**What and for whom**

A research group in crop robotics needs a four-wheeled robot that drives itself between maize rows, finds weeds and sprays them singly. The group builds it for its own trials and will keep changing it. One is built a year.

**In the field**

- Rows are 750 mm apart. Robot and tool stay within 650 mm at every steering angle and tool position.
- 1.8 m/s on level soil; short ramps of 15°.
- Turning radius at its middle: 450 mm at most. It can correct a sideways error without changing its heading.
- All wheels stay on the ground over 30 mm clods.
- 40 minutes on one charge.
- Dust, wet leaves and light showers.

**Tools**

- The nose takes exchangeable task modules of up to 5 kg, changed in the field with one hand tool.
- The first module sprays weeds anywhere in the middle 600 mm of the gap, from 2 litres of water.

**Handling and safety**

- 45 kg at most with sprayer and full tank, so that two people can lift it.
- A red button stops driving, steering and spraying within 1 m. The robot then holds on 15°, and restarts only after a second, deliberate action. The computer keeps running.
- Status lights can be seen with all covers shut; the boards can be reached without dismantling.

**Must fit**

- The group's laser scanner: 102 wide, 105 deep, 152 high, 1.1 kg, two M5 threads in each side, straight data plug on its base. It must see stems 120 to 250 mm above the soil, and be aimed by hand 8° up and down.
- The group's computer: 180 x 180 x 44 mm, four M3 threads on a 156 mm square, 12 V.

**Cost and maker**

- 9,000 euros for parts and outside work, without the sensors and computer.
- A university workshop with student labour. No tooling for single pieces, and nobody qualified to weld.

---

**What the field asks of the robot**

I plan for 40 kg in running order, so 98 N a wheel. A 5 kg module 0.4 m ahead of the middle adds 49 x (0.5 + 0.4/0.45) = 68 N to the front axle, which makes 132 N a front wheel. For clods I allow three times that, 400 N. On a 15° ramp with 10 % rolling resistance, 45 kg needs 157 N of thrust.

**Decisions**

1. **Both axles steer.** With a 450 mm wheelbase and a mean wheel angle of 31.5°, front steering alone turns on 450/tan 31.5° = 734 mm. Steering both axles oppositely halves that to 367 mm, and steering them alike moves the robot diagonally. Skid steering would drag all four tyres sideways and spoil the distance measurement.

2. **One motor drives four wheels.** Four hub motors would need four gearboxes and controllers, and cables across every steered joint. The cost aim decides for one 220 W motor with its controller and brake built in.
   - Its 6:1 gearbox gives 617 rpm. An equal pair of 28-tooth gears and 18:45 bevel gears bring that to 247 rpm, or 2.07 m/s on 160 mm tyres.
   - The ramp needs 157 N x 0.08 m / 2.5 = 5.0 N m at the centre shaft. The motor gives 3.1 N m continuously and 14.5 N m at its peak, so ramps must be short.
   - The jaw couplings bear 12.5 N m, and 25 N m at peak.

3. **A differential in each axle, none between them.** Left and right wheels run different distances in a turn. Front and rear run the same when both axles steer by equal angles, so a solid shaft joins them. If one wheel lifts, its axle stops pulling and the other carries on.

4. **Double wishbones with coil-over dampers.** A rocking axle would also keep four wheels down, as 30 mm over the 435 mm track is only 4°, but it would pass each shock to the cameras.
   - Lower arms of 110 mm swing 12° up and 10° down from rest, which gives 41 mm of wheel travel.
   - The spring has 3.2 mm wire, a 26.8 mm mean diameter and 10 coils: 73,000 x 3.2⁴ / (8 x 26.8³ x 10) = 5 N/mm. Compressed by 24 mm it gives 119 N, or about 93 N at the wheel.
   - A collar resets the ride height for a heavy module.

5. **One worm gear motor steers each axle.** Four separate ones would give ideal wheel angles at twice the cost.
   - A crank with two tie rods turns the inner wheel 35° and the outer 28°, a compromise between diagonal travel and turning.
   - Turning on the spot takes about 0.8 x 132 N x 0.0355 m = 3.7 N m a wheel, and for two wheels through the linkage 7.5 x 44/33 = 10 N m at the crank. At full lock it is about 11 N m, because the inner wheel's lever shortens to 22 mm. The motor's 3.2 N m times 48/12 gives 12.8 N m before losses.
   - The worm holds the angle without a brake.

6. **A screwed frame.** A welded one is ruled out by labour. A 4 mm floor, side plates, A-frames and 20 mm slotted profile are screwed together, and slot nuts let the group add parts later. The rear axle is the front one turned round, so one set of drawings serves both.

7. **The nose takes modules on dowels.** Two 6 mm dowels, 178 mm apart, stand 18 mm out and carry the module; two M4 screws peg it.

8. **The spray bar shifts.** Four flat-fan nozzles stand 137 mm apart and 47 mm above the soil, where each 110° fan is 2 x 47 x tan 55° = 134 mm wide. Fixed, they cover 3 x 137 + 134 = 546 mm. A rack shifts the bar 133 mm, which makes 679 mm and can centre a nozzle on a weed to within 3 mm. When not in use, the module rides upside down on the deck.

9. **The scanner hangs upside down.** Its window is then about 180 mm above the soil. Standing upright at that height, its data plug would end 13 mm above the ground. Two thumb screws clamp its tilt, 10° each way.

10. **Electronics sit high, behind clear panels.** The computer and node boards lie on a deck at 305 mm, and the power board in a box on the right. Sheet-metal covers would hide the status lights. The 3 mm acrylic doors hang on hinges and shut with two screws each.

11. **The stop works by losing power.** The button drops the supply of drive, steering and sprayer, and a spring-applied brake closes. Computer and sensors have their own fuses. Only a second button restores the supply.

**Making one without tooling**

- Floor, plates, A-frames, decks and lower box: laser-cut aluminium, bent where needed. Dowel seats are milled afterwards, because the gears depend on them.
- Bulkheads, wishbones, hub carriers, knuckles and differential housings: milled aluminium. The edge holes of bulkheads and wishbones are drilled in jigs.
- Shafts and stub axles: turned 42CrMo4, cross-drilled for pins, so no keyways are needed.
- Spur gears of drive and steering: hobbed C45 with hardened teeth and soft hubs that can be drilled.
- Posts, rails and spray bar: sawn profile.
- Hoods, holders and spray frame: sintered PA12. Scanner cheeks and levers: printed PETG.
- Damper springs: coiled from stainless wire.
- Bought: motors, bevel gears, half shafts, dampers without springs, wheels, bearings, sensors, battery, pump and valves.

**Cables and hoses**

- No cable crosses a wheel joint.
- Cables pass the mid deck through four rubber-edged windows, and the wall toward the tank and the pane beside the valves through grommets.
- The spray module has one M12 plug. Its lead and four hoses lie in clips that open by hand.

**Order of assembly and service**

1. Dowel and screw the motor unit to the floor.
2. Build each axle on the bench with differential, suspension and steering; slide it into its coupling, then dowel, screw and pin it.
3. Raise posts, side plates and uprights; add damper towers and A-frames.
4. Fit battery, lower box and electronics tier, and lay the inner wiring.
5. Close the deck; add scanner, cameras, tank and sprayer.
6. Hang the doors and fit the wheels last.

For service, plugged ports in each steering hood reach the gears and the encoder's screw.

**Check against the brief**

- Within 650 mm: met. On the nose the spray bar sweeps 573 mm, and the tyres reach about 565 mm at full lock. The stowed module sits 38 mm left of the middle, where a shift of 136 mm would take the bar to 326 mm, 1 mm too far. A slot nut ends the shift at 133 mm, so that the bar stops at 323 mm.
- 1.8 m/s: met by the gearing, 2.07 m/s at 24 V and about 1.9 m/s at the battery's 22.2 V. Below 20.9 V, near the end of a charge, it may fall short: to be measured. Ramps of 15°: to be tested.
- Radius of 450 mm: 367 mm by calculation; to be tested, because the tyres scrub at these angles.
- Sideways correction: met, as all wheels can steer 28 to 35° the same way.
- Clods of 30 mm: met once the damper collars are set for the module's weight; without that, a 5 kg module sinks the front by about 10 mm and leaves too little travel. Under two diagonal wheels they move each wheel 15 mm from rest, and it has 23 mm up and 18 mm down; the lowest screw heads at the wheels are 38 mm up. The nozzles are the weak spot: 47 mm at rest, but only about 15 mm with the front fully compressed and the rear at rest, because they stand 185 mm ahead of the axle. A 30 mm clod hits them there, so the spray frame must carry them higher before release.
- 40 minutes: to be tested. Drive, computer, scanners, brake and pump at full load take about 15 A from 10 Ah. That empties it in just 40 minutes, without steering, valves and lamps; unless the mean current in the rows proves well lower, a larger battery is needed.
- Dust, wet leaves and light showers: missed. The computer bay is open at the front for cables. It needs a wall there like the one toward the tank, but with split grommets in holes that pass the cameras' USB plugs. Which holes the seven cables share, and how they bend on both sides of the wall, has to be worked out. Two windows of the mid deck, and the one in the back of the box on the right, open to the chassis and must be closed round their cables. The end panes have no open slots, which would let rain in beside the boards; the valves' cable passes its pane through a grommet, and gets its plug afterwards. Round that hole the pane is milled down from 3 to 2 mm, so that it takes the same grommet as the wall toward the tank. How warm the computer then runs, and whether the bay stays dry behind the doors' finger notches and the box on the right behind its vents and the open gap along the top of its door, must be tested.
- 5 kg modules, one hand tool: met. Shocks put 3 x 49 N x 38 mm / (2 x 21 mm³) = 133 MPa on the dowels, well under steel's yield. A 3 mm hexagon key frees both screws at the nose, and also the two M4 cap screws that hold the stowed sprayer on the deck. Button heads there would take a second key, of 2.5 mm.
- Middle 600 mm: met, 679 mm. 2 litres: missed; the outlet leaves 15 mm of water, or 0.18 litres, in the 2-litre tank, which must be larger.
- 45 kg: to be tested by weighing; I estimate 40 kg.
- Stop within 1 m: to be tested. The brake gives 1 N m x 15 / 0.08 m = 188 N, which stops 45 kg in 0.5 m plus the relay's delay. Down a 15° ramp only 188 - 114 = 74 N are left, or 1 m from 1.8 m/s before that delay, so the controller must limit the speed there.
- Hold on 15°: met if the tyres grip; 114 N is needed.
- Restart by a second action, computer kept on: met by the circuit, to be proved on a stand.
- Lights visible, boards reachable: met for the boards beside the doors. Two at the rear lie about 120 mm inside, so view and reach there are to be tested.
- Scanner: met, at about 180 mm and 10° each way. Computer: met, with four M3 screws on a 156 mm square and a 6 A converter for its 3.8 A at 12 V.
- 9,000 euros: not costed; parts and outside work must be priced before release. The single drive motor, two steering motors and like axles serve it.

One more margin is thin: with a wheel hanging at full lock, I estimate 46° in a half-shaft joint that allows 47°. This is to be tested before the first drive; if it binds, the notch that stops the crank must be made narrower.

The model that follows doesn't yet have the computer bay's front wall, closed cable windows, higher nozzles or a larger tank. They must be added before release; until the bay is closed and tested, keep the robot out of the rain.

design.py (build123d, millimetres) builds the pieces and their assembly, and ends with product, the parts list, where each made piece names the folder of its shop programs. Its other words: bodies: what moves as one, the first standing still; joins: how the copies of a body hold; joints: a tree, each at 0 in the pose drawn; stops: copies that meet at the end of a range; loops: pins that close a linkage; couples: gears, screws, belts and cables; rolls: how it runs on the floor; springs: their two ends; order: each copy with the way it comes from, and how far; show: about six seconds of the product at work; along: threaded on before the wire is fixed; carries: the load of its use; yearly: how many are made in a year; spec: the ratings, loads, sizes and flows of such a product; drives: what moves each axis; tools: tool points with their payload; harnesses: wires and cables with their ends, holds and runs, cut to length. Part 1 of 6:

FILE: design.py
"""Four-wheel-steered maize-row robot. x points to its left, y to its rear, z up; the origin lies on the ground midway between the axles."""
import math
from contextlib import contextmanager
from functools import cache

from build123d import *


# Threads and fasteners
PITCH = {3: 0.5, 4: 0.7, 5: 0.8, 6: 1.0, 8: 1.25, 10: 1.0, 12: 1.0, 20: 1.0}
CLEAR = {3: 3.4, 4: 4.5, 5: 5.5, 6: 6.6, 8: 9.0}
CAP_HEAD = {3: (5.5, 2.5), 4: (7, 3), 5: (8.5, 4), 6: (10, 5)}  # ISO 4762: head, key
BUTTON_KEY = {3: 2, 4: 2.5, 5: 3}  # ISO 7380
NUT = {3: (5.5, 2.4, 3.9), 4: (7, 3.2, 5), 5: (8, 4.7, 6.2), 6: (10, 5.2, 7), 8: (13, 6.8, 9.2)}  # ISO 10511: flats, hexagon, height
THIN_NUT_H = 3.2  # ISO 4035 M6
WASHER_D, WASHER_T = 9, 0.8  # ISO 7089 M4
WIDE_WASHER_D, WIDE_WASHER_T = 15, 1.5  # spans a profile's slot and the hollow under its lips
DOWEL, DOWEL_L = 4, 12  # ISO 2338 m6 in reamed holes
DOWEL_SLOT = 5  # length of the slot for the second dowel of a pair, which takes up the scatter of their distance
CLINCH, CLINCH_SHANK = {3: (4.2, 6.3, 1.5), 4: (5.4, 7.9, 2)}, 0.9  # self-clinching nuts: hole, body, height
TAPPING_PILOT = 2.3  # for 2.9 mm screws in plastic
LEAD_IN = 0.5
PLAY = 0.1  # end play of pivots and gears
PRESS = 0.006  # K7 seats and k6 journals, for bearings with C3 clearance
X, Y, Z = Vector(1, 0, 0), Vector(0, 1, 0), Vector(0, 0, 1)
SIDES = (-1, 1)

# Slot nut, as sold
SLOT_THREAD = 4  # thread diameter
SLOT_L = 11.5  # length along the groove
SLOT_W = 8  # width under the lips
SLOT_B = 3.7  # thickness under the lips
SLOT_EDGE = 2.4  # height of the upright sides, above the bevels
SLOT_NECK = 4.8  # width of the rib that stands in the opening
SLOT_RIB = 0.8  # height of that rib
SLOT_END = 4  # from the thread's axis to the near end
SLOT_BALL = 2  # diameter of the sprung ball
SLOT_OUT = 0.8  # the ball stands out, pressed in by the groove's floor

# Stop button, as sold
STOP_BUTTON_D = 22  # threaded body in the hole
STOP_BUTTON_COLLAR = 29.5  # collar diameter
STOP_BUTTON_COLLAR_H = 11  # collar height
STOP_BUTTON_HEAD = 30  # mushroom head diameter
STOP_BUTTON_HEAD_H = 19  # head height
STOP_BUTTON_RISE = 39  # head's top above the panel, without a key
STOP_BUTTON_TRAVEL = 5  # travel to the latch
STOP_BUTTON_KEY_D = 0  # lock barrel in the head, 0 for twist release
STOP_BUTTON_PANEL = 2  # panel thickness that it is drawn for
STOP_BUTTON_MAX_PANEL = 5  # thickest panel
STOP_BUTTON_NUT = 29  # fixing ring diameter
STOP_BUTTON_NUT_H = 6  # fixing ring height
STOP_BUTTON_DEEP = 47  # depth behind the panel's front, without solder tabs
STOP_BUTTON_BLOCK_W = 10  # width of one contact block
STOP_BUTTON_BLOCK_L = 38  # length of the contact blocks
STOP_BUTTON_BLOCKS = 1  # contact blocks side by side
STOP_BUTTON_SCREW = 5.5  # head of a terminal screw, turned from behind (0: solder tabs)
STOP_BUTTON_TERM_W = 0  # solder tab's width (0: screw terminals)
STOP_BUTTON_TERM_T = 0  # solder tab's thickness
STOP_BUTTON_TERM_L = 0  # solder tab's length

# Spray bar motor, as sold
SPRAY_MOTOR_BOX_L = 46  # gearbox length
SPRAY_MOTOR_BOX_W = 32  # gearbox width
SPRAY_MOTOR_BOX_H = 25  # gearbox height
SPRAY_MOTOR_END = 14.5  # from the shaft to the gearbox's far end
SPRAY_MOTOR_MOTOR = 24.4  # motor diameter
SPRAY_MOTOR_MOTOR_L = 31  # motor length
SPRAY_MOTOR_SHAFT = 6  # output shaft's diameter
SPRAY_MOTOR_OUT = 14  # shaft beyond the mounting face
SPRAY_MOTOR_FLAT = 5.5  # shaft across its flat
SPRAY_MOTOR_FLAT_L = 11  # length of the flat
SPRAY_MOTOR_BACK = 0  # shaft beyond the other side (0 = one shaft end)
SPRAY_MOTOR_BOSS = 10  # diameter of the bush round the shaft
SPRAY_MOTOR_BOSS_H = 0.8  # height of that bush
SPRAY_MOTOR_HX = 33  # fixing holes, along the gearbox
SPRAY_MOTOR_HY = 18  # fixing holes, across
SPRAY_MOTOR_SCREW = 3  # fixing thread, metric coarse
SPRAY_MOTOR_DEEP = 5  # depth of the thread

# Main sizes. In an axle's own frame -y points away from the robot's middle.
WHEELBASE, WIDTH = 450, 500
AXLE_Y = WHEELBASE / 2
FLOOR_Z, PLATE_T = 74, 4  # top of the floor; floor, side, axle and bridge plates
SHAFT_Z = 114  # drive line

# Wheels: 1:6 buggy rims with an 18 mm square drive and mini-pin tyres. Sizes along the stub axle count from the kingpin.
TYRE_D, TYRE_W, RIM_D, RIM_BORE = 160, 65, 120, 110
STUD, STUD_H, STUDS_ROUND, STUD_ROWS = 4, 3.5, 30, 9
SPOKE_W, SQUARE = 17, 18
HUB_Z, KINGPIN_X = TYRE_D / 2, 182
WHEEL_MID = (WIDTH - TYRE_W) / 2 - KINGPIN_X
SQUARE_FROM, SQUARE_TO, RIM_SEAT, STUB_END = 43, 53, 59, 69

# Bearings: bore, inner ring, outside, width
B6001, B6904 = (12, 17.1, 28, 8), (20, 25.4, 37, 9)
BALL_ROW = 32  # over the balls of a 6904, which are drawn as one band
JOURNAL, SHAFT_END, COLLAR = 12, 10, 16  # shafts in 6001 bearings, their pinned ends and their shoulders
CARTRIDGE_D, CARTRIDGE_L, CARTRIDGE_SPIGOT = 36, 20, 4
CARTRIDGE_FLANGE, CARTRIDGE_FLANGE_T, CARTRIDGE_PCD = 55, 6, 45
SHOULDER_BORE = 24
SHIM_T, SHAFT_SHIM, COVER_SHIM = 1, (10, 16), (27, 37)  # packs of DIN 988 rings, made up to set the bevel gears' backlash

# Differential
BEVEL_MODULE, CROWN_TEETH, PINION_TEETH, SIDE_TEETH, SPIDER_TEETH, BEVEL_BACKLASH = 1.5, 45, 18, 16, 12, 0.2
HOUSING_HALF, HOUSING_SIDE, HOUSING_BORE = 27, 40, 72
HOUSING_SCREWS, COVER_SCREWS, FLOOR_DOWEL = (9, 32), 33, 18
COVER_IN, COVER_T, COVER_OUT, COVER_BOSS, SEAL = 25, 4, 42, 45, (10, 22, 7)
CARRIER_D, CARRIER_POCKET, CARRIER_ROOM, CARRIER_BACK, CARRIER_PCD = 46, 30, 14, 20, 38
CROWN_BACK, CAP_BACK, CAP_PILOT, CAP_RECESS = 19, 22, 12, 27
DRIVE_PIN_AT = CARRIER_ROOM - PLAY - 1.5
PINION_END, PINION_PIN = 44, 39
PLUG_IN, PLUG_PIN, PINION_COLLAR = 17, 9, 2  # how far a shaft end enters a coupling, its pin, and the pinion shaft's shoulder
COUPLING_D, COUPLING_L, COUPLING_HUB, COUPLING_GAP = 30, 50, 18.5, 1.5  # jaw coupling size 14 with long hubs

# Half shafts: a DIN 808 joint 10 x 20 at the differential, a constant-velocity joint at the wheel
YOKE_D, YOKE_L, YOKE_PIN, YOKE_THROAT, SLEEVE_L, SPLINE_D, SPLINE_HEXAGON, BELL_BALL = 20, 23, 17, 10.5, 58, 13, (75, 100), 16
PLUNGE = 2.2  # of the spline over the suspension's travel
CARDAN_X = COVER_OUT + 1 + YOKE_L
CARDAN = Vector(KINGPIN_X - CARDAN_X, 0, HUB_Z - SHAFT_Z)

# Double wishbones
DROOP, BUMP, REBOUND = 12, 12, 10  # degrees: the wishbones' slope at rest, and the lower one's travel
UPPER_SWING, LOCK = [-13, 15], 41  # degrees that the upper wishbone and the knuckle follow through
ARM_T, LOWER_L, UPPER_L, LEG_W = 12, 110, 90, 16
PIVOT_D, PIVOT_THREAD, PIVOT_SUNK = 6, 9.5, 6  # ISO 7379 shoulder screws with M5 ends; the shoulder is sunk in a reamed bore
PIVOT_L, CARRIER_PIN_L, SCANNER_PIVOT_L = 16, 40, 10  # their shoulders
BUSH_D, BUSH_L, BUSH_FLANGE, LUG_T = 8, 7, 1, 8  # flanged bush 6 x 8 x 8
BUSH_GAP = BUSH_FLANGE + PLAY
SPINE_HALF, CARRIER_HALF = 10, 19  # hub carrier
LOWER_PIN, UPPER_PIN = Vector(158, 0, 53), Vector(158, 0, 131)
ARM_WAY = X.rotate(Axis.Y, DROOP)
LOWER_ROOT, UPPER_ROOT = LOWER_PIN - ARM_WAY * LOWER_L, UPPER_PIN - ARM_WAY * UPPER_L
ARM_HALF, FORK_IN, FORK_OUT = HOUSING_SIDE - BUSH_GAP, SPINE_HALF + BUSH_GAP, CARRIER_PIN_L / 2 - PLAY
KNUCKLE_HALF, KNUCKLE_W, KNUCKLE_GAP, RETAINER_T = 27, 19, 12.5, 2
KNUCKLE_END = YOKE_L + 2 * B6001[3]
RETAINER_SCREWS = [(13, 16.5), (-13, -16.5)]
BULKHEAD_T, BULKHEAD_TOP, BULKHEAD_FOOT, BULKHEAD_SCREW = 8, 166, 30, 66
BULKHEAD_Y, BULKHEAD_FACE = HOUSING_SIDE + BULKHEAD_T / 2, HOUSING_SIDE + BULKHEAD_T
BULKHEAD_DOWELS = [(0, SHAFT_Z + s * HOUSING_SCREWS[1]) for s in SIDES]
BULKHEAD_SLOTS = {BULKHEAD_DOWELS[1]: 90}  # dowel: its slot's angle from x

# Coil-over dampers
DAMPER_L, DAMPER_LEAN, DAMPER_EYE, EYE_GAP = 140, 36, 14, 10
SPRING_D, SPRING_WIRE, SPRING_COILS, SPRING_TOP, SPRING_L, SPRING_FREE = 30, 3.2, 10, 34, 82, 106
PISTON_AT, PISTON_T, STROKE_IN, STROKE_OUT, BUMP_STOP = 54, 6, 18.5, 14.1, 9.5
CLEVIS_AT, CLEVIS_EYE, CLEVIS_FOOT, CLEVIS_EAR, CLEVIS_SCREW = UPPER_L - 14, 18, 6, 6, 16
DAMPER_FOOT = UPPER_ROOT + Vector(CLEVIS_AT, 0, ARM_T / 2 + CLEVIS_EYE).rotate(Axis.Y, DROOP)
DAMPER_WAY = Z.rotate(Axis.Y, -DAMPER_LEAN)
DAMPER_HEAD = DAMPER_FOOT + DAMPER_WAY * DAMPER_L

# Steering
STEER_RANGE, STEER_Y, CRANK_R, CRANK_SPREAD = 24, -22, 44, 10
CRANK_Z, CRANK_T, CRANK_NOTCH = 155, 10, 21.8  # the notch stops the crank at 24.5 degrees, where a hanging wheel bends its joint 46
BALL_D, BALL_HALF, ROD_END_L, TIE_ROD_D, TIE_THREAD, TIE_ENGAGED = 13, 7.5, 30, 9, 18, 10
STEER_ARM, STEER_ARM_T = (22, -33), 8  # splayed as far as the rim allows: midway between the parallel wheels of crab travel and the angles of a four-wheel turn
INNER_BALL = Vector(CRANK_SPREAD, STEER_Y - CRANK_R, 131)
OUTER_BALL = Vector(KINGPIN_X + STEER_ARM[0], STEER_ARM[1], HUB_Z + STEER_ARM_T / 2 + BALL_HALF)
TIE_ROD_L = round((OUTER_BALL - INNER_BALL).length) - 2 * (ROD_END_L - TIE_ENGAGED)
AXLE_TOP = BULKHEAD_TOP + PLATE_T
STEER_MODULE, STEER_TEETH, STEER_PINION_TEETH, STEER_SHIFT, STEER_FACE, STEER_HUB = 1.5, 48, 12, 0.35, 10, 9
STEER_GEAR_Z = BULKHEAD_TOP + CARTRIDGE_L
STEER_MOTOR_Y = STEER_Y + STEER_MODULE * (STEER_TEETH + STEER_PINION_TEETH) / 2
SPUR_BACKLASH = 0.05  # modules on each wheel
GEAR_PIN = 5  # from a hub's end to its cross pin
BRIDGE_RISE, BRIDGE_HALF, BRIDGE_BLOCK = 40, 37, (29, 50)
BRIDGE_POSTS, BRIDGE_SCREWS, BRIDGE_DOWELS = ([(s * x, y) for s in SIDES] for x, y in ((30, 11), (31, 35), (22, 43)))
BRIDGE_SLOTS = {BRIDGE_DOWELS[1]: 0}  # dowel: its slot's angle from x
BRIDGE_Z = AXLE_TOP + BRIDGE_RISE
WORM_SCREWS = [(s * 14, y) for s in SIDES for y in (-10, 32)]
WORM_MOTOR_END, WORM_MOTOR_Z, WORM_MOTOR_D, WORM_BOX_HALF, WORM_BOX_H, WORM_BOSS = 106, 19, 36, 20, 36, 14
ENCODER_D, ENCODER_H, ENCODER_SHAFT, ENCODER_SCREW = 36, 30, 6, 23
ENCODER_HUB, ENCODER_SET_SCREW, ENCODER_FLOAT, TETHER_T, ENCODER_CABLE, HOOD_NOTCH = 12, -PLATE_T - 2.2, 3, 0.4, 4.2, 7
HOOD_HALF, HOOD_CHEEK, HOOD_TOP, HOOD_WALL, HOOD_SCREW = 42, 60, 256, 2, (66, 12)
HOOD_FRONT, HOOD_PORT, HOOD_PLAY = -65, 25, 0.4
HOOD_PORTS = [(Vector(0, HOOD_FRONT, 36), -Y), *[(Vector(s * HOOD_CHEEK, 26, 25), X * s) for s in SIDES]]  # to the encoder's set screw and the gears' mesh

# Central drive
MOTOR_Y, MOTOR_PLATE_T, MOTOR_PLATE_HALF, MOTOR_FOOT = -77, 8, 36, 28
GEARBOX_D, GEARBOX_L, GEARBOX_PILOT, GEARBOX_PCD, MOTOR_SIDE, MOTOR_L = 52, 50, 32, 40, 65, 160
GEARBOX_PILOT_L, MOTOR_GLANDS, GLAND_H = 3, (63, 87), 4
BRAKE_D, BRAKE_L = 56, 29
TRANSFER_MODULE, TRANSFER_TEETH, TRANSFER_FACE, TRANSFER_HUB = 2, 28, 10, 10
MOTOR_Z = SHAFT_Z + TRANSFER_MODULE * TRANSFER_TEETH
TRANSFER_Y = MOTOR_Y - MOTOR_PLATE_T - 4 - TRANSFER_FACE - TRANSFER_HUB  # the gears' hub ends
CENTRE_END = MOTOR_Y + CARTRIDGE_L - CARTRIDGE_SPIGOT
PROP_END = AXLE_Y - PINION_END - CARTRIDGE_L - PINION_COLLAR
PROP_FROM, PROP_TO = CENTRE_END + SHIM_T + COUPLING_L, PROP_END - COUPLING_L  # the propeller shaft's shoulders
SADDLE_Y, SADDLE_FOOT, SADDLE_T, GUARD_SCREW_Z = 70, 43, 6, 150
FLOOR_DOWELS = [(s * FLOOR_DOWEL, MOTOR_Y - MOTOR_PLATE_T / 2) for s in SIDES] + [(i * j * FLOOR_DOWEL, i * (j * BULKHEAD_Y - AXLE_Y)) for i in SIDES for j in SIDES]  # line up motor plate and axles
FLOOR_SLOTS = {FLOOR_DOWELS[1]: 0} | {at: 90 for at in FLOOR_DOWELS if abs(at[1]) > AXLE_Y}  # dowel: its slot's angle from x

# Frame: 20 x 20 profile with 5 mm slots, and its M4 slot nuts
PROFILE, SLOT, SLOT_LIP, SLOT_DEEP, SLOT_WIDE, CORE, CORE_THREAD = 20, 5, 1.8, 6.3, 11.6, 4.2, 16
PROFILE_HOLLOW = [(-7.5, -2.2), (7.5, -2.2), (7.5, 2.2), (-7.5, 2.2)]  # between the bays of 20 x 40
POST_X, POST_Y, MID_Z = 88, 120, 305
SIDE_X = POST_X + PROFILE / 2
SIDE_HALF, SIDE_TOP, SIDE_SCREWS = 165, 150, (90, 136)
A_FRAME_X, A_FRAME_T, TOWER_TOP = SIDE_X + PLATE_T, 12, 283
TOWER_T, TOWER_YS, TOWER_SCREWS = 10, (-27, 41), (262, 277)
A_FRONT_SCREWS, A_REAR_SCREWS = [(-87, 88), (-87, 134)], [(82, 108), (82, 132)]
UPRIGHT_X, UPRIGHT_Y, DECK_Z, SHELF_Z = 70, 352, 385, 230
NOSE_BOTTOM, NOSE_TOP, NOSE_FROM, NOSE_TO, NOSE_BLOCK_TOP = 80, 154, 302, 404, 142
NOSE_IN = UPRIGHT_X + PROFILE / 2
NOSE_LIP = NOSE_IN + 2
NOSE_SCREWS, UPRIGHT_SCREWS, LATCH_SCREW = [(-334, 92), (-334, 122)], (98, 130), (-376, 114)
NOSE_FACE = -UPRIGHT_Y - PROFILE / 2
NOSE_PIN, NOSE_PIN_L, NOSE_PIN_IN, NOSE_PIN_X, NOSE_PIN_Z = 6, 30, 12, (NOSE_IN + SIDE_X) / 2, 105  # dowels that a task module slides onto
WALL_T, WALL_TOP, WALL_SCREW = 2, 325, (35, 275)
GROMMET_HOLE, GROMMET_D, GROMMET_LIP, GROMMET_Z, GROMMETS = 10, 14, 2, 345, {76: 6, 10: 4.5, -62: 4.5}  # in the splash wall, as x: bore
PANE_GROMMET = (150, 338)  # where the valves' cable passes the right rear pane, which is drawn turned round
SPACER_D, SPACER_BORE = 10, 6.2
SPACERS = (-EYE_GAP / 2 - TOWER_YS[0] - TOWER_T, TOWER_YS[1] - EYE_GAP / 2)

# Upper tier: mid deck, rails, deck and clear side boxes
SHEET_T, PANE_T, TIER_X, TIER_Y, SILL_Z = 3, 3, 192, 240, 286
TIER_Z, RAIL_TOP = MID_Z + SHEET_T, DECK_Z - SHEET_T
RAIL_X, RAIL_Y, RAIL_Z, UPPER_POST_Y = 100, TIER_Y - PROFILE / 2, RAIL_TOP - PROFILE / 2, 190
DECK_HALF = RAIL_X + 6  # the lids lie on the rest of the rails
BLOCK, BLOCK_XS, LID_SCREWS, PANE_SCREWS = 20, (122, TIER_X - PANE_T - 12), (125, 165), (165, 177)
CLAMP_EDGE, CLAMP_H = 5, 16
SERVICE_AT, DSUB_SCREW, DSUB_CUTOUT, DSUB_DEEP = (-150, 334), 23.5, (42.5, 11.4), 8  # D-sub shell size 3, IEC 60807-3
CABLE_WINDOWS = [((-178, -112), (-122, -68)), ((-178, -112), (62, 132)), ((-72, -36), (-172, -136)), ((-25, 70), (128, 152))]
WINDOW_CORNER, GUARD_WALL, GUARD_LIP = 8, 1, 2.5  # rubber edging of the cable windows
MODULE_SOCKET, SOCKET_HOLE, SOCKET_RISE, SOCKET_DEEP = (-45, -150), 12.2, 13, 11  # M12 panel socket for a task module
HINGE_L, HINGE_LEAF, HINGE_T, HINGE_KNUCKLE, HINGE_SCREW = 76, 15, 1.2, 5.2, (9.5, 27)
UPPER_HINGE_Y, UPPER_HINGE_Z, LOWER_HINGE_Y, DOOR_SWING = 95, 308, 80, 177
FINGER_NOTCH = (22, 9)

# Lower box, on the right only
BOX_T, BOX_X, BOX_Y, BOX_Z, BOX_TOP, BOX_LIP, BOX_DOOR_TOP = 2, 198, 143, 166, 303, 186, 290
BOX_SCREWS, BOX_WINDOW, BOX_BLOCK_Z = (190, 280), ((-182, -114), (184, 288)), 258
BOX_BLOCK_Y = BOX_Y - BOX_T - PANE_T - BLOCK / 2
BOX_PANE_SCREWS = [(x, z) for x in (-176, -126) for z in (179, 294)]
BOX_CABLES = ((-22, 56), (279, 298))
DOOR_SCREWS = {"Upper door": (5, 12, RAIL_Y, RAIL_Z), "Lower door": (4, 10, BOX_BLOCK_Y, BOX_BLOCK_Z)}  # thread, length, y and z of the two that shut a door
FAN, FAN_T, FAN_PITCH, FAN_AT = 40, 10, 32, (-143, 262)

# Boards and units inside
BOARD_T, BOARD_RISE, BOARD_EDGE = 1.6, 10, 4.5
POWER_BOARD, POWER_BOARD_Z = (210, 92), 231
FUSE_PEG, BATTERY_PADS = (-26.5, 27), [(-56, 19), (-42, 19)]  # holes in the power board for the drive fuse's holder and the battery's leads
MOTOR_BOARD, INTERFACE_BOARD = (60, 70), (60, 110)
MOTOR_BOARDS, INTERFACE_AT = {"front": (-152, -168), "rear": (-42, 192), "spray": (36, 192)}, (-152, -3)
COMPUTER, COMPUTER_H, COMPUTER_SCREW = 180, 44, 78
COMPUTER_PORTS = {name: (by, (x, -COMPUTER / 2, 24), -Y) for name, by, x in (("interface", "USB-A", -65), ("boom camera", "USB-A", -40), ("right stereo camera", "USB-A", -15),
                                                                           ("left stereo camera", "USB-A", 15), ("front scanner", "RJ45", 40), ("inertial unit", "USB-A", 65))}
COMPUTER_PORTS |= {"rear scanner": ("RJ45", (72, COMPUTER / 2, 24), Y), "supply": ("barrel", (COMPUTER / 2, 78, 18), X)}
PORT_MOUTHS = {"USB-A": (12.5, 5.1), "RJ45": (11.9, 6.4), "barrel": (6.4, 6.4)}
CONVERTER_AT, CONVERTER_SCREW, IMU_AT, IMU_SCREW = (145, 30), 36, (145, -90), 22
BATTERY, BATTERY_X, TRAY_FLOOR, TRAY_H, TRAY_SCREW, STRAP_W, STRAP_T = (42, 168, 96), 74, 6, 56, 94, 20, 1.5
BATTERY_SOCKET = 48
RECEIVER, RECEIVER_AT, AERIAL_L = (26, 46, 14), (-172, -30), 60
FUSE_AT, FUSE, FUSE_LEADS = Vector(POST_X, POST_Y - PROFILE / 2, 240), (30, 36, 14), (-20, 28, 7)
SWITCH_AT, SWITCH_HOLE, SWITCH_SCREW, SWITCH_STUD, SWITCH_DEEP = (-145, 190), 40, 26, 10, 26
STOP_AT, STOP_BOX, STOP_HOLE = (55, 218), (80, 44, 47), 22.3
STOP_EARS, STOP_FOOT_T, GASKET_T = [(s * x, y) for s in SIDES for x, y in ((28, -28), (45, RAIL_Y - STOP_AT[1]))], 5, 1
STOP_TOP = DECK_Z + GASKET_T + STOP_BOX[2]
RESET_AT, RESET_D, RESET_DEEP = (-27, -8), 12, 15
STOP_SCREWS = [(STOP_AT[0] + x, STOP_AT[1] + y) for x, y in STOP_EARS]
STOP_NUTS = [p for p in STOP_SCREWS if p[1] != RAIL_Y]  # the other two go into the cross rail

# Front scanner, upside down, and its tilting mount. (y, z) count from the pivot.
SCANNER_PIVOT, SCANNER_TILT = Vector(0, -468, 247), 10
SCANNER_W, SCANNER_AXIS, SCANNER_BACK = 102, 18, 72
SCANNER_TOP, SCANNER_BASE, SCANNER_SEAM, SCANNER_NECK, SCANNER_BRIM, SCANNER_END = 51, 41, -23, -46, -82, -101
SCANNER_SCREWS, SCANNER_SOCKETS, SOCKET_H, PLUG_H = [(9, -22), (32, 30)], [(s * 29, 57) for s in SIDES], 12, 39
ELBOW_END, ELBOW_TURN = (32, 0, 19), 30
LEVER_T, CHEEK_T, TIE_BAR_D, TIE_BAR_AT, TILT_CLAMP = 8, 6, 6, (12, 58), (18, 71)
NUT_POCKET, NUT_PLAY = 2.5, 0.2  # holds the tilt clamp's nut against turning
CHEEK_X = SCANNER_W / 2 + LEVER_T
CHEEK_BACK, CHEEK_HALF, CHEEK_SCREW, LINK_Z = -UPRIGHT_Y - PROFILE / 2 - SCANNER_PIVOT.Y, 52, 43, 71

# Bridge over the uprights, lamps, boom and cameras
CROSS_BAR_Z, BRIDGE_TOP = 355, DECK_Z + PLATE_T
LAMP_X, LAMP_PLATE_W, LAMP_PLATE_T, LAMP_BEND, LAMP_FLAP, LAMP_ANGLE, LAMP_SCREW = 57, 58, 2, 408, 38, 45, 17
LAMP_PLATE_SCREW = 380
BOOM, BOOM_WALL, BOOM_L, BOOM_TAIL, BOOM_RISE = 15, 2, 490, 180, 8
BOOM_PIVOT, BOOM_POST_TOP, STAY_SCREW = Vector(0, -374, 451), 465, 18
BOOM_POST_X, BOOM_POST_FACE, POST_COVER_SCREWS = (BOOM + PROFILE) / 2, BOOM_PIVOT.Y - PROFILE, (395, 407)
BOOM_AT = Pos(BOOM_PIVOT) * Rot(-BOOM_RISE, 0, 0)
BOOM_STAY, HOLDER_AT, HOLDER_TOP, THUMB_SCREW_L = 144, -223, 25, 20
INSERT_D, INSERT_L = {4: 5.6, 5: 6.4}, 8  # heat-set threads
CAMERA, CAMERA_TOP, CAMERA_Y, CAMERA_SCREW = (48, 42, 24), -18, -10, (-4, -30)
STEREO, STEREO_POST_X, STEREO_FROM, STEREO_Z, STEREO_SCREWS = (155, 12, 32), 87, 101, 421, (14, 38)
STEREO_FEET = (STEREO_POST_X - 8, STEREO_POST_X + 8)

# Spray bar module, stowed upside down on the deck. For spraying it is turned over, slid onto the dowels of the nose blocks and pegged by the latch screws;
# its hoses and lead move from the clips on the deck to those on the right upright. The nozzles then stand 47 above the soil, where their fans just meet.
BAR_L, BAR_FROM, BAR_Y, BAR_Z = 440, -250, 135, 443
BAR_FRONT, BAR_UNDER = BAR_Y - PROFILE / 2, BAR_Z - PROFILE / 2
GUIDE_XS, GUIDE_L, SPRAY_SCREWS = (-44, 120), 22, [(-12, 152), (76, 152)]
MODULE_X, MODULE_HALF, MODULE_WALL_H, PEG_Z, PEG_PLAY = sum(GUIDE_XS) / 2, SIDE_X - 0.5, 40, DECK_Z + 11, 0.2
GUSSET = 16
BAR_TRAVEL = 2 * (MODULE_X - BAR_FROM) - BAR_L - 3  # as far to one side as to the other, less 3 that keep the stowed bar within 325 of the middle
BAR_STOPS = {1: GUIDE_XS[1] + GUIDE_L / 2 + 4, -1: GUIDE_XS[0] - GUIDE_L / 2 - 4 - BAR_TRAVEL}  # slot nuts that meet the guides
RACK_MODULE, RACK_TEETH, RACK_T, RACK_SCREWS, SPRAY_PINION_TEETH = 1, 115, 6, (-140, 10, 160), 36
RACK_PITCH, RACK_LINE = math.pi * RACK_MODULE, BAR_UNDER + RACK_MODULE
SPRAY_MOTOR_AT = Vector(70, 106, RACK_LINE - RACK_MODULE * SPRAY_PINION_TEETH / 2)
RACK_FROM = SPRAY_MOTOR_AT.X - 78.5 * RACK_PITCH
SPRAY_MOTOR_SCREWS = [(x, z) for x in (-25, 8) for z in (-9, 9)]
SPRAY_MOTOR_TAIL, SPRAY_ENCODER_L = SPRAY_MOTOR_END - SPRAY_MOTOR_BOX_L - SPRAY_MOTOR_MOTOR_L, 8
NOZZLE_XS = [BAR_FROM + 14 + k * (BAR_L - 28) / 3 for k in range(4)]
NOZZLE_Y, NOZZLE_SCREW, NOZZLE_ELBOW = BAR_Y + PROFILE / 2 + 9, 7, 16
NOZZLE_TIP, NOZZLE_BORE, ORIFICE = 20, 2.5, 0.65

# Tank, pump and valves at the tail
TANK_AT, TANK_D, TANK_H, TANK_SCREWS = (-68, 358), 130, 186, [(-34, -30), (-34, 30), (40, 0)]
VALVES_AT, VALVES, VALVES_SCREW, VALVE_PITCH = (-162, 296), (44, 68, 68), 24, 15
FITTING_L, TANK_PORT, PUMP_PORT, VALVE_GALLERY = 16, 30, 34, -22
VALVE_PORTS = [(Vector(0, VALVES[1] / 2, VALVES[2] / 2 + (k - 1.5) * VALVE_PITCH), Y) for k in range(4)]
VALVE_INLET, INLET_THREAD = Vector(VALVES[0] / 2, VALVE_GALLERY, 16), 10
PUMP_AT, PUMP, PUMP_SCREW = (38, 362), (40, 84, 46), 48
REAR_SCANNER_Y, REAR_SCANNER_SCREW = 402, 16
SHELF_TOP = SHELF_Z + PLATE_T

# Wiring
MOUNT, MOUNT_H = 19, 4.5  # adhesive tie mounts and clips
HOSE_D, FEED_HOSE_D, FEED_BORE = 4, 6, 4
HOSE_CLIP, LEAD_CLIP, CLIP_WALL = 10.5, 6, 1.2


def frame(at, z_dir=Z, x_dir=None):
    """A place whose z axis points along z_dir."""
    z_dir = Vector(z_dir)
    return Plane(origin=Vector(at), x_dir=x_dir or (Y if abs(z_dir.X) > 0.5 else X), z_dir=z_dir).location


def slab(xs, ys, zs, mode=Mode.ADD):
    """A block between two x, two y and two z."""
    with Locations(tuple(sum(pair) / 2 for pair in (xs, ys, zs))):
        Box(*(abs(b - a) for a, b in (xs, ys, zs)), mode=mode)


def boss(d, length, points=((0, 0, 0),), way=Z, mode=Mode.ADD):
    """A cylinder from each point along way."""
    with Locations(*[frame(p, way) for p in points]):
        Cylinder(d / 2, length, align=(Align.CENTER, Align.CENTER, Align.MIN), mode=mode)


def drilled(d, depth, points=((0, 0, 0),), way=Z):
    boss(d, depth, points, way, Mode.SUBTRACT)


def tapped(d, depth, points, way=Z):
    """Blind threads; the tap drill goes two and a half pitches deeper."""
    drilled(d, depth, points, way)
    drilled(d - PITCH[d], depth + 2.5 * PITCH[d], points, way)


def outline(points):
    """A face through (x, y) or (x, y, corner radius)."""
    corners = [p[:2] for p in points]
    if sum(a[0] * b[1] - b[0] * a[1] for a, b in zip(corners, corners[1:] + corners[:1])) < 0:
        corners.reverse()
    with BuildSketch() as sketch:
        Polygon(*corners, align=None)
        for x, y, radius in (p for p in points if len(p) == 3):
            fillet(sketch.vertices().sort_by_distance((x, y, 0))[0], radius)
    return sketch.sketch


def prism(points, start, end, along="z", mode=Mode.ADD):
    """An outline in (x, y), (y, z) or (x, z), extruded along the third axis."""
    plane, way = {"z": (Plane.XY.offset(start), Z), "x": (Plane.YZ.offset(start), X), "y": (Plane.XZ.offset(-start), Y)}[along]
    extrude(plane * outline(points), amount=end - start, dir=way, mode=mode)


def turned(profile, at=Location(), mode=Mode.ADD):
    """A body of revolution about z from (radius, z) points."""
    revolve(at * (Plane.XZ * outline(profile)), Axis.Z.located(at), mode=mode)


def both_sides(half):
    """A whole outline from its half at +x."""
    return [*half, *[(-p[0], *p[1:]) for p in reversed(half)]]


def oblong(xs, ys, radius=0):
    return [(x, y, radius) if radius else (x, y) for x, y in ((xs[0], ys[0]), (xs[1], ys[0]), (xs[1], ys[1]), (xs[0], ys[1]))]


def hexagon(flats):
    return [(flats / math.sqrt(3) * math.cos(k * math.pi / 3), flats / math.sqrt(3) * math.sin(k * math.pi / 3)) for k in range(6)]


def circle_of(d, count, start=45, z=0):
    return [(d / 2 * math.cos(a), d / 2 * math.sin(a), z) for a in (math.radians(start + 360 * k / count) for k in range(count))]


def corners_of(x, y, z=0):
    return [(i * x, j * y, z) for i in SIDES for j in SIDES]


def stepped(start, steps):
    """The profile of a shaft from (diameter, end) steps, with a lead-in at both ends."""
    points, z = [], start
    for d, end in steps:
        points += [(d / 2, z), (d / 2, end)]
        z = end
    (r0, _), (r1, _) = points[0], points[-1]
    return [(0, start), (r0 - LEAD_IN, start), (r0, start + LEAD_IN), *points[1:-1], (r1, z - LEAD_IN), (r1 - LEAD_IN, z), (0, z)]


def bevel_gear(teeth, mate, face, body):
    """A straight bevel gear with its apex at the origin. body: the (radius, z) points from the heel's rim round the hub to the toe."""
    m, cone, pressure = BEVEL_MODULE, math.atan2(teeth, mate), math.radians(20)
    reach = m / 2 * math.hypot(teeth, mate)
    toe, virtual = 1 - face / reach, reach * math.tan(cone)
    heel = lambda up: (reach * math.sin(cone) + up * math.cos(cone), reach * math.cos(cone) - up * math.sin(cone))
    tip, rim = heel(m), heel(-1.6 * m)
    ends = [(rim[0] if r is None else r, toe * rim[1] if z is None else z) for r, z in body]
    turned([(toe * rim[0], toe * rim[1]), (toe * tip[0], toe * tip[1]), tip, rim, *ends])
    flank = []
    for up in (-1.25 * m, -0.4 * m, 0, 0.5 * m, 1.05 * m):
        roll = math.acos(min(1, virtual * math.cos(pressure) / (virtual + up)))
        half = (math.pi * m / 2 + BEVEL_BACKLASH / 2) / (2 * virtual) + math.tan(roll) - roll - math.tan(pressure) + pressure
        r, z = heel(up)
        flank.append(Vector(r * math.cos(half / math.cos(cone)), r * math.sin(half / math.cos(cone)), z))
    ray, out = Vector(math.sin(cone), 0, math.cos(cone)), Vector(math.cos(cone), 0, -math.sin(cone))
    flank.append(flank[-1] + out * m)
    space = [p * (reach / p.dot(ray)) for p in flank + [Vector(p.X, -p.Y, p.Z) for p in reversed(flank)]]
    gap = Solid.make_loft([Wire.make_polygon([p * k for p in space]) for k in (toe - 0.06, 1.05)], ruled=True)
    with PolarLocations(0, teeth):
        add(gap, mode=Mode.SUBTRACT)


def spur_teeth(module, teeth, start, end, shift=0):
    """Involute teeth, 20 degrees; the profile shift is in modules."""
    pitch, pressure = module * teeth / 2, math.radians(20)
    base, root, tip = pitch * math.cos(pressure), pitch + (shift - 1.25) * module, pitch + (shift + 1) * module

    def spot(r, k, side):
        roll = math.acos(min(1, base / r))
        a = 2 * math.pi * k / teeth + side * ((math.pi / 2 + 2 * shift * math.tan(pressure) - SPUR_BACKLASH) / teeth + math.tan(pressure) - pressure - math.tan(roll) + roll)
        return Vector(r * math.cos(a), r * math.sin(a), start)

    foot, edges = max(base, root + 0.3 * module), []
    for k in range(teeth):
        for side in SIDES:
            edges += [Edge.make_line(spot(root, k, side), spot(foot, k, side)), Edge.make_three_point_arc(*(spot(r, k, side) for r in (foot, (foot + tip) / 2, tip)))]
        edges += [Edge.make_line(spot(tip, k, -1), spot(tip, k, 1)), Edge.make_line(spot(root, k, 1), spot(root, k + 1, -1))]
    extrude(Face(Wire(edges)), amount=end - start, dir=Z)


def spur_gear(module, teeth, face, hub_d, hub_l, bore, pin, shift=0):
    """A hobbed wheel whose hub ends on z = 0 and is cross-pinned along x."""
    with BuildPart() as gear:
        spur_teeth(module, teeth, hub_l, hub_l + face, shift)
        boss(hub_d, hub_l - 1, [(0, 0, 1)])
        boss(min(hub_d, COLLAR), 1)
        drilled(bore, hub_l + face)
        drilled(pin, hub_d, [(-hub_d / 2, 0, GEAR_PIN)], X)
    return gear.part


def pinned_shaft(start, steps, pins, square=()):
    """A turned shaft along z with cross holes as (diameter, z): pins along x, and those square to them along y."""
    with BuildPart() as shaft:
        turned(stepped(start, steps))
        for d, z in pins:
            drilled(d, 2 * COLLAR, [(-COLLAR, 0, z)], X)
        for d, z in square:
            drilled(d, 2 * COLLAR, [(0, -COLLAR, z)], Y)
    return shaft.part


def cardan_fork(length):
    """The fork of a universal joint: its centre at the origin, its trunnions along x, its body along z."""
    prism([(-4.5, YOKE_THROAT), (-4.5, -4.5, 4.4), (4.5, -4.5, 4.4), (4.5, YOKE_THROAT)], -8.8, 8.8, "x")
    slab((-6, 6), (-5, 5), (-5, YOKE_THROAT), Mode.SUBTRACT)
    boss(YOKE_D, length - YOKE_THROAT, [(0, 0, YOKE_THROAT)])
    drilled(4.05, YOKE_D, [(-YOKE_D / 2, 0, 0)], X)


def pivot_seat(at, way, through):
    """A reamed bore for a pivot screw's shoulder, and its thread beyond."""
    drilled(PIVOT_D, PIVOT_SUNK, [at], way)
    drilled(5, through, [at], way)


def dowel_holes(points, way, sheet=PLATE_T):
    """Blind holes for dowels that end flush with the far face of a sheet."""
    drilled(DOWEL, DOWEL_L - sheet + 2, points, way)


def dowel_seats(points, slots, plane=Plane.XY, thickness=PLATE_T):
    """Where dowels enter a plate: a reamed hole for the first of each pair, a slot for the second."""
    with BuildSketch(plane) as seats:
        with Locations(*[at for at in points if at not in slots]):
            Circle(DOWEL / 2)
        for at, angle in slots.items():
            with Locations(at):
                SlotOverall(DOWEL_SLOT, DOWEL, angle)
    extrude(seats.sketch, amount=thickness, both=True, mode=Mode.SUBTRACT)


def wishbone(length):
    """An H-shaped arm along x, from its inner pivot at the origin to the fork round the hub carrier."""
    end = ARM_T / 2
    half = [(length - 30, ARM_HALF - LEG_W, 10), (-end, ARM_HALF - LEG_W), (-end, ARM_HALF), (length - 14, ARM_HALF, 2), (length - 7, FORK_OUT, 3.5),
            (length + end, FORK_OUT), (length + end, FORK_IN), (length - 11, FORK_IN, 3.5)]
    prism([*half, *[(p[0], -p[1], *p[2:]) for p in reversed(half)]], -ARM_T / 2, ARM_T / 2)
    drilled(BUSH_D, 2 * FORK_OUT, [(length, -FORK_OUT, 0)], Y)
    for s in SIDES:
        pivot_seat((0, s * ARM_HALF, 0), Y * -s, LEG_W)


def bay_middles(bays):
    return [PROFILE * ((bays - 1) / 2 - k) for k in range(bays)]


def profile_section(bays=1):
    """20 wide in x, and 20 for each bay in y."""
    groove, points = both_sides([(SLOT / 2, 0), (SLOT / 2, SLOT_LIP), (SLOT_WIDE / 2, SLOT_LIP), (SLOT_WIDE / 2, SLOT_DEEP - 3.1), (2.7, SLOT_DEEP)]), []
    for c, s in ((1, 0), (0, 1), (-1, 0), (0, -1)):
        slots, out = (bays, PROFILE / 2) if s else (1, bays * PROFILE / 2)
        end = slots * PROFILE / 2 - 0.8
        side = [(end, out), *[(middle + x, out - deep) for middle in bay_middles(slots) for x, deep in groove], (-end, out)]
        points += [(x * c - y * s, x * s + y * c) for x, y in side]
    return points


def profile(length, cores=True, bays=1):
    """A sawn length of slotted profile up z, its cores tapped M5 at both ends."""
    prism(profile_section(bays), 0, length)
    drilled(CORE, length, [(0, y) for y in bay_middles(bays)])
    if bays > 1:
        prism(PROFILE_HOLLOW, 0, length, mode=Mode.SUBTRACT)
    if cores:
        for z, way in ((0, Z), (length, -Z)):
            drilled(5, CORE_THREAD, [(0, y, z) for y in bay_middles(bays)], way)


def bent(path, t):
    """The section of a sheet whose outer face follows path, turning left at each corner round an inside radius of one thickness."""
    points = [Vector(*p) for p in path]
    normals = [Z.cross((b - a).normalized()) for a, b in zip(points, points[1:])]
    inside = [p + (a + b) * (t / (1 + a.dot(b))) for p, a, b in zip(points, normals[:1] + normals, normals + normals[-1:])]
    corner = lambda k, p, radius: (p.X, p.Y, radius) if 0 < k < len(points) - 1 else (p.X, p.Y)
    return [corner(k, p, 2 * t) for k, p in enumerate(points)] + [corner(k, p, t) for k, p in enumerate(inside)][::-1]


def board_holes(size, at=(0, 0)):
    """One in each corner, and two more half way along a long board."""
    x, y = size[0] / 2 - BOARD_EDGE, size[1] / 2 - BOARD_EDGE
    return [(at[0] + i * x, at[1] + j * y) for i in ((-1, 0, 1) if size[0] > 150 else SIDES) for j in SIDES]


def bare_board(size, holes=()):
    with BuildPart() as board:
        prism(oblong((-size[0] / 2, size[0] / 2), (-size[1] / 2, size[1] / 2)), 0, BOARD_T)
        drilled(3.2, BOARD_T, board_holes(size))
        for d, places in holes:
            drilled(d, BOARD_T, places)
    return board.part


def edging(width, height, sheet):
    """A rubber channel round a window; the sheet lies on z = 0."""
    grown = lambda by: oblong((-width / 2 - by, width / 2 + by), (-height / 2 - by, height / 2 + by), WINDOW_CORNER + by)
    with BuildPart() as guard:
        prism(grown(0), 0, sheet)
        for z in (-GUARD_WALL, sheet):
            prism(grown(GUARD_LIP), z, z + GUARD_WALL)
        prism(grown(-GUARD_WALL), -GUARD_WALL, sheet + GUARD_WALL, mode=Mode.SUBTRACT)
    return guard.part


def hinge_screws(spacing, z, leaf):
    """(y, z) of the screws in the upper (1) or lower (-1) leaves of a door's two hinges."""
    return [(i * spacing + j * HINGE_SCREW[1], z + leaf * HINGE_SCREW[0]) for i in SIDES for j in SIDES]


def hinge_leaf(side):
    """Open flat on z = 0 with its pin along y; the fixed leaf, at -x, has three knuckles and the pin."""
    r, bay = HINGE_KNUCKLE / 2, HINGE_L / 5
    with BuildPart() as leaf:
        slab((side * (r + 0.3), side * HINGE_LEAF), (-HINGE_L / 2, HINGE_L / 2), (0, HINGE_T))
        for k in range(side > 0, 5, 2):
            start, end = k * bay - HINGE_L / 2 + PLAY * (side > 0), (k + 1) * bay - HINGE_L / 2 - PLAY * (side > 0)
            boss(HINGE_KNUCKLE, end - start, [(0, start, r + PLAY)], Y)
            slab((0, side * (r + 1)), (start, end), (0, HINGE_T))
        boss(2.6 + PLAY * (side > 0), HINGE_L, [(0, -HINGE_L / 2, r + PLAY)], Y, Mode.SUBTRACT if side > 0 else Mode.ADD)
        drilled(CLEAR[3], HINGE_T, [(side * HINGE_SCREW[0], j * HINGE_SCREW[1]) for j in (-1, 0, 1)])
    return leaf.part


def bar_between(a, b, width, start, end):
    """A round-ended bar in (y, z), from x = start to end."""
    with BuildSketch(Plane.YZ.offset(start)) as bar:
        with Locations(((a[0] + b[0]) / 2, (a[1] + b[1]) / 2)):
            SlotCenterToCenter(math.dist(a, b), width, math.degrees(math.atan2(b[1] - a[1], b[0] - a[0])))
    extrude(bar.sketch, amount=end - start, dir=X)


def mirrored(piece):
    with BuildPart() as other:
        mirror(piece, Plane.YZ)
    return other.part


def lamp_flap():
    """The middle of the underside of a lamp plate's flap; z points where the lamp shines."""
    return Pos(0, -LAMP_BEND, 0) * Rot(-LAMP_ANGLE, 0, 0) * Pos(0, -LAMP_FLAP / 2 - 2, 0) * Rot(180, 0, 0)


# ---------------------------------------------------------------- standard parts
@cache
def make_cap_screw(d, length):
    head, key = CAP_HEAD[d]
    with BuildPart() as screw:
        boss(head, d)
        chamfer(screw.edges().sort_by(Axis.Z)[-1], d / 10)
        boss(d, length, way=-Z)
        prism(hexagon(key), 0.45 * d, d, mode=Mode.SUBTRACT)
    return screw.part


@cache
def make_button_screw(d, length):
    with BuildPart() as screw:
        turned([(0, -length), (d / 2, -length), (d / 2, 0), (0.95 * d, 0), (0.95 * d, 0.1 * d), (0.75 * d, 0.36 * d), (0.4 * d, 0.55 * d), (0, 0.55 * d)])
        prism(hexagon(BUTTON_KEY[d]), 0.22 * d, d, mode=Mode.SUBTRACT)
    return screw.part


@cache
def make_washer_screw(d, length):
    with BuildPart() as screw:
        boss(WASHER_D, WASHER_T)
        with Locations((0, 0, WASHER_T)):
            add(make_button_screw(d, length))
    return screw.part


@cache
def make_tapping_screw(d, length):
    with BuildPart() as screw:
        turned([(0, -length), (0.3, -length), (d / 2, 0.8 * d - length), (d / 2, 0), (2.75, 0), (2.75, 1.4), (1.8, 2.4), (0, 2.4)])
        for half in ((1.3, 0.3), (0.3, 1.3)):
            slab((-half[0], half[0]), (-half[1], half[1]), (1.1, 3), Mode.SUBTRACT)
    return screw.part


@cache
def make_set_screw(d, length):
    with BuildPart() as screw:
        boss(d, length, way=-Z)
        chamfer(screw.edges().sort_by(Axis.Z)[0], 0.12 * d)
        prism(hexagon(d / 2), -0.4 * d, 0, mode=Mode.SUBTRACT)
    return screw.part


@cache
def make_lock_nut(d):
    flats, high, overall = NUT[d]
    with BuildPart() as nut:
        prism(hexagon(flats), 0, high)
        boss(0.92 * flats, overall)
        drilled(d, overall)
    return nut.part


@cache
def make_thin_nut(d):
    with BuildPart() as nut:
        prism(hexagon(NUT[d][0]), 0, THIN_NUT_H)
        drilled(d, THIN_NUT_H)
    return nut.part


@cache
def make_clinch_nut(d):
    hole, body, high = CLINCH[d]
    with BuildPart() as nut:
        turned([(d / 2, -CLINCH_SHANK), (hole / 2, -CLINCH_SHANK), (hole / 2, 0), (body / 2, 0), (body / 2, high), (d / 2, high)])
    return nut.part


@cache
def make_spring_pin(d, length):
    with BuildPart() as pin:
        boss(d, length, [(0, 0, -length / 2)])
        drilled(0.6 * d, length, [(0, 0, -length / 2)])
    return pin.part


@cache
def make_dowel(d, length):
    with BuildPart() as pin:
        boss(d, length)
        chamfer(pin.edges().filter_by(GeomType.CIRCLE), d / 10)
    return pin.part


@cache
def make_standoff(d, length):
    with BuildPart() as standoff:
        prism(hexagon(NUT[d][0]), 0, length)
        drilled(d, min(10, length / 2))
        drilled(d, min(10, length / 2), [(0, 0, length)], -Z)
    return standoff.part


def plain_ring(bore, outside, width):
    with BuildPart() as ring:
        boss(outside, width)
        drilled(bore, width)
    return ring.part

def make_slot_nut():
    low = SLOT_W / 2 - (SLOT_B - SLOT_EDGE)  # half the width of the underside, between 45 degree bevels
    with BuildPart() as nut:
        with BuildSketch(Plane.YZ.offset(-SLOT_END)):
            with BuildLine():
                Polyline((-SLOT_W / 2, 0), (-SLOT_W / 2, -SLOT_EDGE), (-low, -SLOT_B), (low, -SLOT_B), (SLOT_W / 2, -SLOT_EDGE), (SLOT_W / 2, 0),
                         (SLOT_NECK / 2, 0), (SLOT_NECK / 2, SLOT_RIB), (-SLOT_NECK / 2, SLOT_RIB), (-SLOT_NECK / 2, 0), close=True)
            make_face()
        extrude(amount=SLOT_L)
        with Locations((SLOT_L - SLOT_END - SLOT_BALL / 2 - 0.6, 0, SLOT_BALL / 2 - SLOT_B - SLOT_OUT)):
            Sphere(SLOT_BALL / 2)  # the sprung ball, which presses on the groove's floor
        Cylinder(SLOT_THREAD / 2, 4 * SLOT_B, mode=Mode.SUBTRACT)
    return nut.part


def make_stop_button_body():
    with BuildPart() as body:
        Cylinder(STOP_BUTTON_COLLAR / 2, STOP_BUTTON_COLLAR_H, align=(Align.CENTER, Align.CENTER, Align.MIN))
        fillet(body.edges().group_by(Axis.Z)[-1], 1.2)
        Cylinder(STOP_BUTTON_D / 2, STOP_BUTTON_MAX_PANEL + STOP_BUTTON_NUT_H + 2, rotation=(180, 0, 0), align=(Align.CENTER, Align.CENTER, Align.MIN))
        with Locations((0, 0, STOP_BUTTON_COLLAR_H)):
            Cylinder(0.41 * STOP_BUTTON_D + 0.15, 2 * STOP_BUTTON_TRAVEL + 2, mode=Mode.SUBTRACT)  # the head's stem slides here
    return body.part


def make_stop_button_head():
    with BuildPart() as head:
        with Locations((0, 0, STOP_BUTTON_RISE - STOP_BUTTON_HEAD_H / 2)):
            Cylinder(STOP_BUTTON_HEAD / 2, STOP_BUTTON_HEAD_H)
        fillet(head.edges().group_by(Axis.Z)[-1], 0.5 * STOP_BUTTON_HEAD_H)
        fillet(head.edges().group_by(Axis.Z)[0], 1.5)
        with Locations((0, 0, STOP_BUTTON_COLLAR_H - 0.8)):
            Cylinder(0.41 * STOP_BUTTON_D, STOP_BUTTON_RISE - STOP_BUTTON_COLLAR_H - 2, align=(Align.CENTER, Align.CENTER, Align.MIN))
        if STOP_BUTTON_KEY_D:
            with Locations((0, 0, STOP_BUTTON_RISE - 1)):
                Cylinder(STOP_BUTTON_KEY_D / 2, 5, align=(Align.CENTER, Align.CENTER, Align.MIN))
            with Locations((0, 0, STOP_BUTTON_RISE + 4)):
                Box(2, 0.55 * STOP_BUTTON_KEY_D, 6, mode=Mode.SUBTRACT)  # keyway
        else:
            with BuildSketch(Plane.XY.offset(STOP_BUTTON_RISE)):  # arrows that show the way to turn
                for a in (0, 120, 240):
                    SlotArc(CenterArc((0, 0), 0.19 * STOP_BUTTON_HEAD, a, 60), 0.035 * STOP_BUTTON_HEAD)
                    with Locations(Location((0.19 * STOP_BUTTON_HEAD * math.cos(math.radians(a)), 0.19 * STOP_BUTTON_HEAD * math.sin(math.radians(a)), 0), (0, 0, a + 30))):
                        RegularPolygon(0.07 * STOP_BUTTON_HEAD, 3)
            extrude(amount=-0.7, mode=Mode.SUBTRACT)
    return head.part


def make_stop_button_nut():
    with BuildPart() as nut:
        with Locations((0, 0, -STOP_BUTTON_PANEL - STOP_BUTTON_NUT_H / 2)):
            Cylinder(STOP_BUTTON_NUT / 2, STOP_BUTTON_NUT_H)
            with PolarLocations(STOP_BUTTON_NUT / 2, 12):
                Cylinder(0.05 * STOP_BUTTON_NUT, STOP_BUTTON_NUT_H, mode=Mode.SUBTRACT)
            Cylinder(STOP_BUTTON_D / 2, STOP_BUTTON_NUT_H, mode=Mode.SUBTRACT)
    return nut.part


def make_stop_button_contacts():
    top = -STOP_BUTTON_MAX_PANEL - STOP_BUTTON_NUT_H - 2
    with BuildPart() as contacts:
        with Locations((0, 0, top - 3)):
            Box(STOP_BUTTON_COLLAR, STOP_BUTTON_COLLAR, 6)  # coupling on the body's end
        fillet(contacts.edges().filter_by(Axis.Z), 2)
        with Locations((0, 0, (top - 6 - STOP_BUTTON_DEEP) / 2)):
            with GridLocations(STOP_BUTTON_BLOCK_W, 0, STOP_BUTTON_BLOCKS, 1):
                Box(STOP_BUTTON_BLOCK_W - 0.3, STOP_BUTTON_BLOCK_L, STOP_BUTTON_DEEP + top - 6)
        if STOP_BUTTON_SCREW:
            with GridLocations(STOP_BUTTON_BLOCK_W, STOP_BUTTON_BLOCK_L, STOP_BUTTON_BLOCKS, 2):
                with Locations((0, 0, 8 - STOP_BUTTON_DEEP)):
                    Box(4.5, 12, 4.5, mode=Mode.SUBTRACT)  # the wire goes in at the block's end
            with GridLocations(STOP_BUTTON_BLOCK_W, STOP_BUTTON_BLOCK_L - 10, STOP_BUTTON_BLOCKS, 2):
                with Locations((0, 0, -STOP_BUTTON_DEEP)):
                    Cylinder(STOP_BUTTON_SCREW / 2 + 0.5, 6, mode=Mode.SUBTRACT)
                with Locations((0, 0, 2.2 - STOP_BUTTON_DEEP)):
                    Cylinder(STOP_BUTTON_SCREW / 2, 2.4)  # terminal screw, sunk
                with Locations((0, 0, 1 - STOP_BUTTON_DEEP)):
                    Box(STOP_BUTTON_SCREW, 1, 1.6, mode=Mode.SUBTRACT)
        else:
            with Locations((0, 0, -STOP_BUTTON_DEEP - STOP_BUTTON_TERM_L / 2)):
                with GridLocations(STOP_BUTTON_BLOCK_W, STOP_BUTTON_BLOCK_L - 1.6 * STOP_BUTTON_TERM_W, STOP_BUTTON_BLOCKS, 2):
                    Box(STOP_BUTTON_TERM_W, STOP_BUTTON_TERM_T, STOP_BUTTON_TERM_L)
    return contacts.part


def make_spray_motor_gearbox():
    mid = SPRAY_MOTOR_END - SPRAY_MOTOR_BOX_L / 2
    with BuildPart() as gearbox:
        with Locations((mid, 0, -SPRAY_MOTOR_BOX_H / 2)):
            Box(SPRAY_MOTOR_BOX_L, SPRAY_MOTOR_BOX_W, SPRAY_MOTOR_BOX_H)
        fillet(gearbox.edges().filter_by(Axis.Z), 3)
        with BuildSketch(Plane.XY.offset(-2)):
            with Locations((mid, 0)):
                RectangleRounded(SPRAY_MOTOR_BOX_L, SPRAY_MOTOR_BOX_W, 3)
                RectangleRounded(SPRAY_MOTOR_BOX_L - 0.8, SPRAY_MOTOR_BOX_W - 0.8, 2.6, mode=Mode.SUBTRACT)
        extrude(amount=-0.4, mode=Mode.SUBTRACT)  # the joint under the cover plate
        lugs = [(mid + x, y, z) for x, y, z in corners_of(SPRAY_MOTOR_HX / 2, SPRAY_MOTOR_HY / 2, -SPRAY_MOTOR_BOX_H - 1)]
        boss(7, 1, lugs)
        drilled(SPRAY_MOTOR_SCREW, SPRAY_MOTOR_DEEP, lugs)
        with Locations((0, 0, SPRAY_MOTOR_BOSS_H / 2)):
            Cylinder(SPRAY_MOTOR_BOSS / 2, SPRAY_MOTOR_BOSS_H)
        with Locations((0, 0, -SPRAY_MOTOR_BOX_H / 2)):
            Cylinder(SPRAY_MOTOR_SHAFT / 2 + 0.05, 2 * SPRAY_MOTOR_BOX_H, mode=Mode.SUBTRACT)
        with Locations(*[(mid + x * SPRAY_MOTOR_HX / 2, y * SPRAY_MOTOR_HY / 2, -SPRAY_MOTOR_DEEP / 2) for x in (-1, 1) for y in (-1, 1)]):
            Cylinder(SPRAY_MOTOR_SCREW / 2, SPRAY_MOTOR_DEEP, mode=Mode.SUBTRACT)
    return gearbox.part


def make_spray_motor_motor():
    back = SPRAY_MOTOR_END - SPRAY_MOTOR_BOX_L - SPRAY_MOTOR_MOTOR_L
    with BuildPart() as motor:
        with Locations(Location((back + SPRAY_MOTOR_MOTOR_L / 2, 0, -SPRAY_MOTOR_BOX_H / 2), (0, 90, 0))):
            Cylinder(SPRAY_MOTOR_MOTOR / 2, SPRAY_MOTOR_MOTOR_L)
        fillet(motor.faces().sort_by(Axis.X)[0].edges(), 1.5)
        with Locations(Location((back - 1.2, 0, -SPRAY_MOTOR_BOX_H / 2), (0, 90, 0))):
            Cylinder(SPRAY_MOTOR_MOTOR * 0.2, 2.4)  # the rear bearing
    return motor.part


def make_spray_motor_tags():
    back = SPRAY_MOTOR_END - SPRAY_MOTOR_BOX_L - SPRAY_MOTOR_MOTOR_L
    with BuildPart() as tags:
        with Locations((back - 4, SPRAY_MOTOR_MOTOR * 0.33, -SPRAY_MOTOR_BOX_H / 2), (back - 4, -SPRAY_MOTOR_MOTOR * 0.33, -SPRAY_MOTOR_BOX_H / 2)):
            Box(8, 0.5, 2.8)
            Cylinder(0.6, 3, rotation=(90, 0, 0), mode=Mode.SUBTRACT)
    return tags.part


def make_spray_motor_shaft():
    with BuildPart() as shaft:
        with Locations((0, 0, (SPRAY_MOTOR_OUT - SPRAY_MOTOR_BOX_H - SPRAY_MOTOR_BACK) / 2)):
            Cylinder(SPRAY_MOTOR_SHAFT / 2, SPRAY_MOTOR_OUT + SPRAY_MOTOR_BOX_H + SPRAY_MOTOR_BACK)
        chamfer(shaft.edges().filter_by(GeomType.CIRCLE), 0.4)
        with Locations((SPRAY_MOTOR_FLAT, 0, SPRAY_MOTOR_OUT - SPRAY_MOTOR_FLAT_L / 2)):
            Box(SPRAY_MOTOR_SHAFT, SPRAY_MOTOR_SHAFT, SPRAY_MOTOR_FLAT_L, mode=Mode.SUBTRACT)
        if SPRAY_MOTOR_BACK:
            with Locations((SPRAY_MOTOR_FLAT, 0, SPRAY_MOTOR_FLAT_L / 2 - SPRAY_MOTOR_BOX_H - SPRAY_MOTOR_BACK)):
                Box(SPRAY_MOTOR_SHAFT, SPRAY_MOTOR_SHAFT, SPRAY_MOTOR_FLAT_L, mode=Mode.SUBTRACT)
    return shaft.part


@cache
def make_bearing_6001_inner_ring():
    return plain_ring(B6001[0], B6001[1], B6001[3])


@cache
def make_bearing_6001_outer_ring():
    return plain_ring(B6001[1] + PLAY, B6001[2], B6001[3])


@cache
def make_bearing_6904_inner_ring():
    with BuildPart() as ring:
        add(plain_ring(B6904[0], B6904[1], B6904[3]))
        boss(BALL_ROW, B6904[3] / 3, [(0, 0, B6904[3] / 3)])
        drilled(B6904[0], B6904[3])
    return ring.part
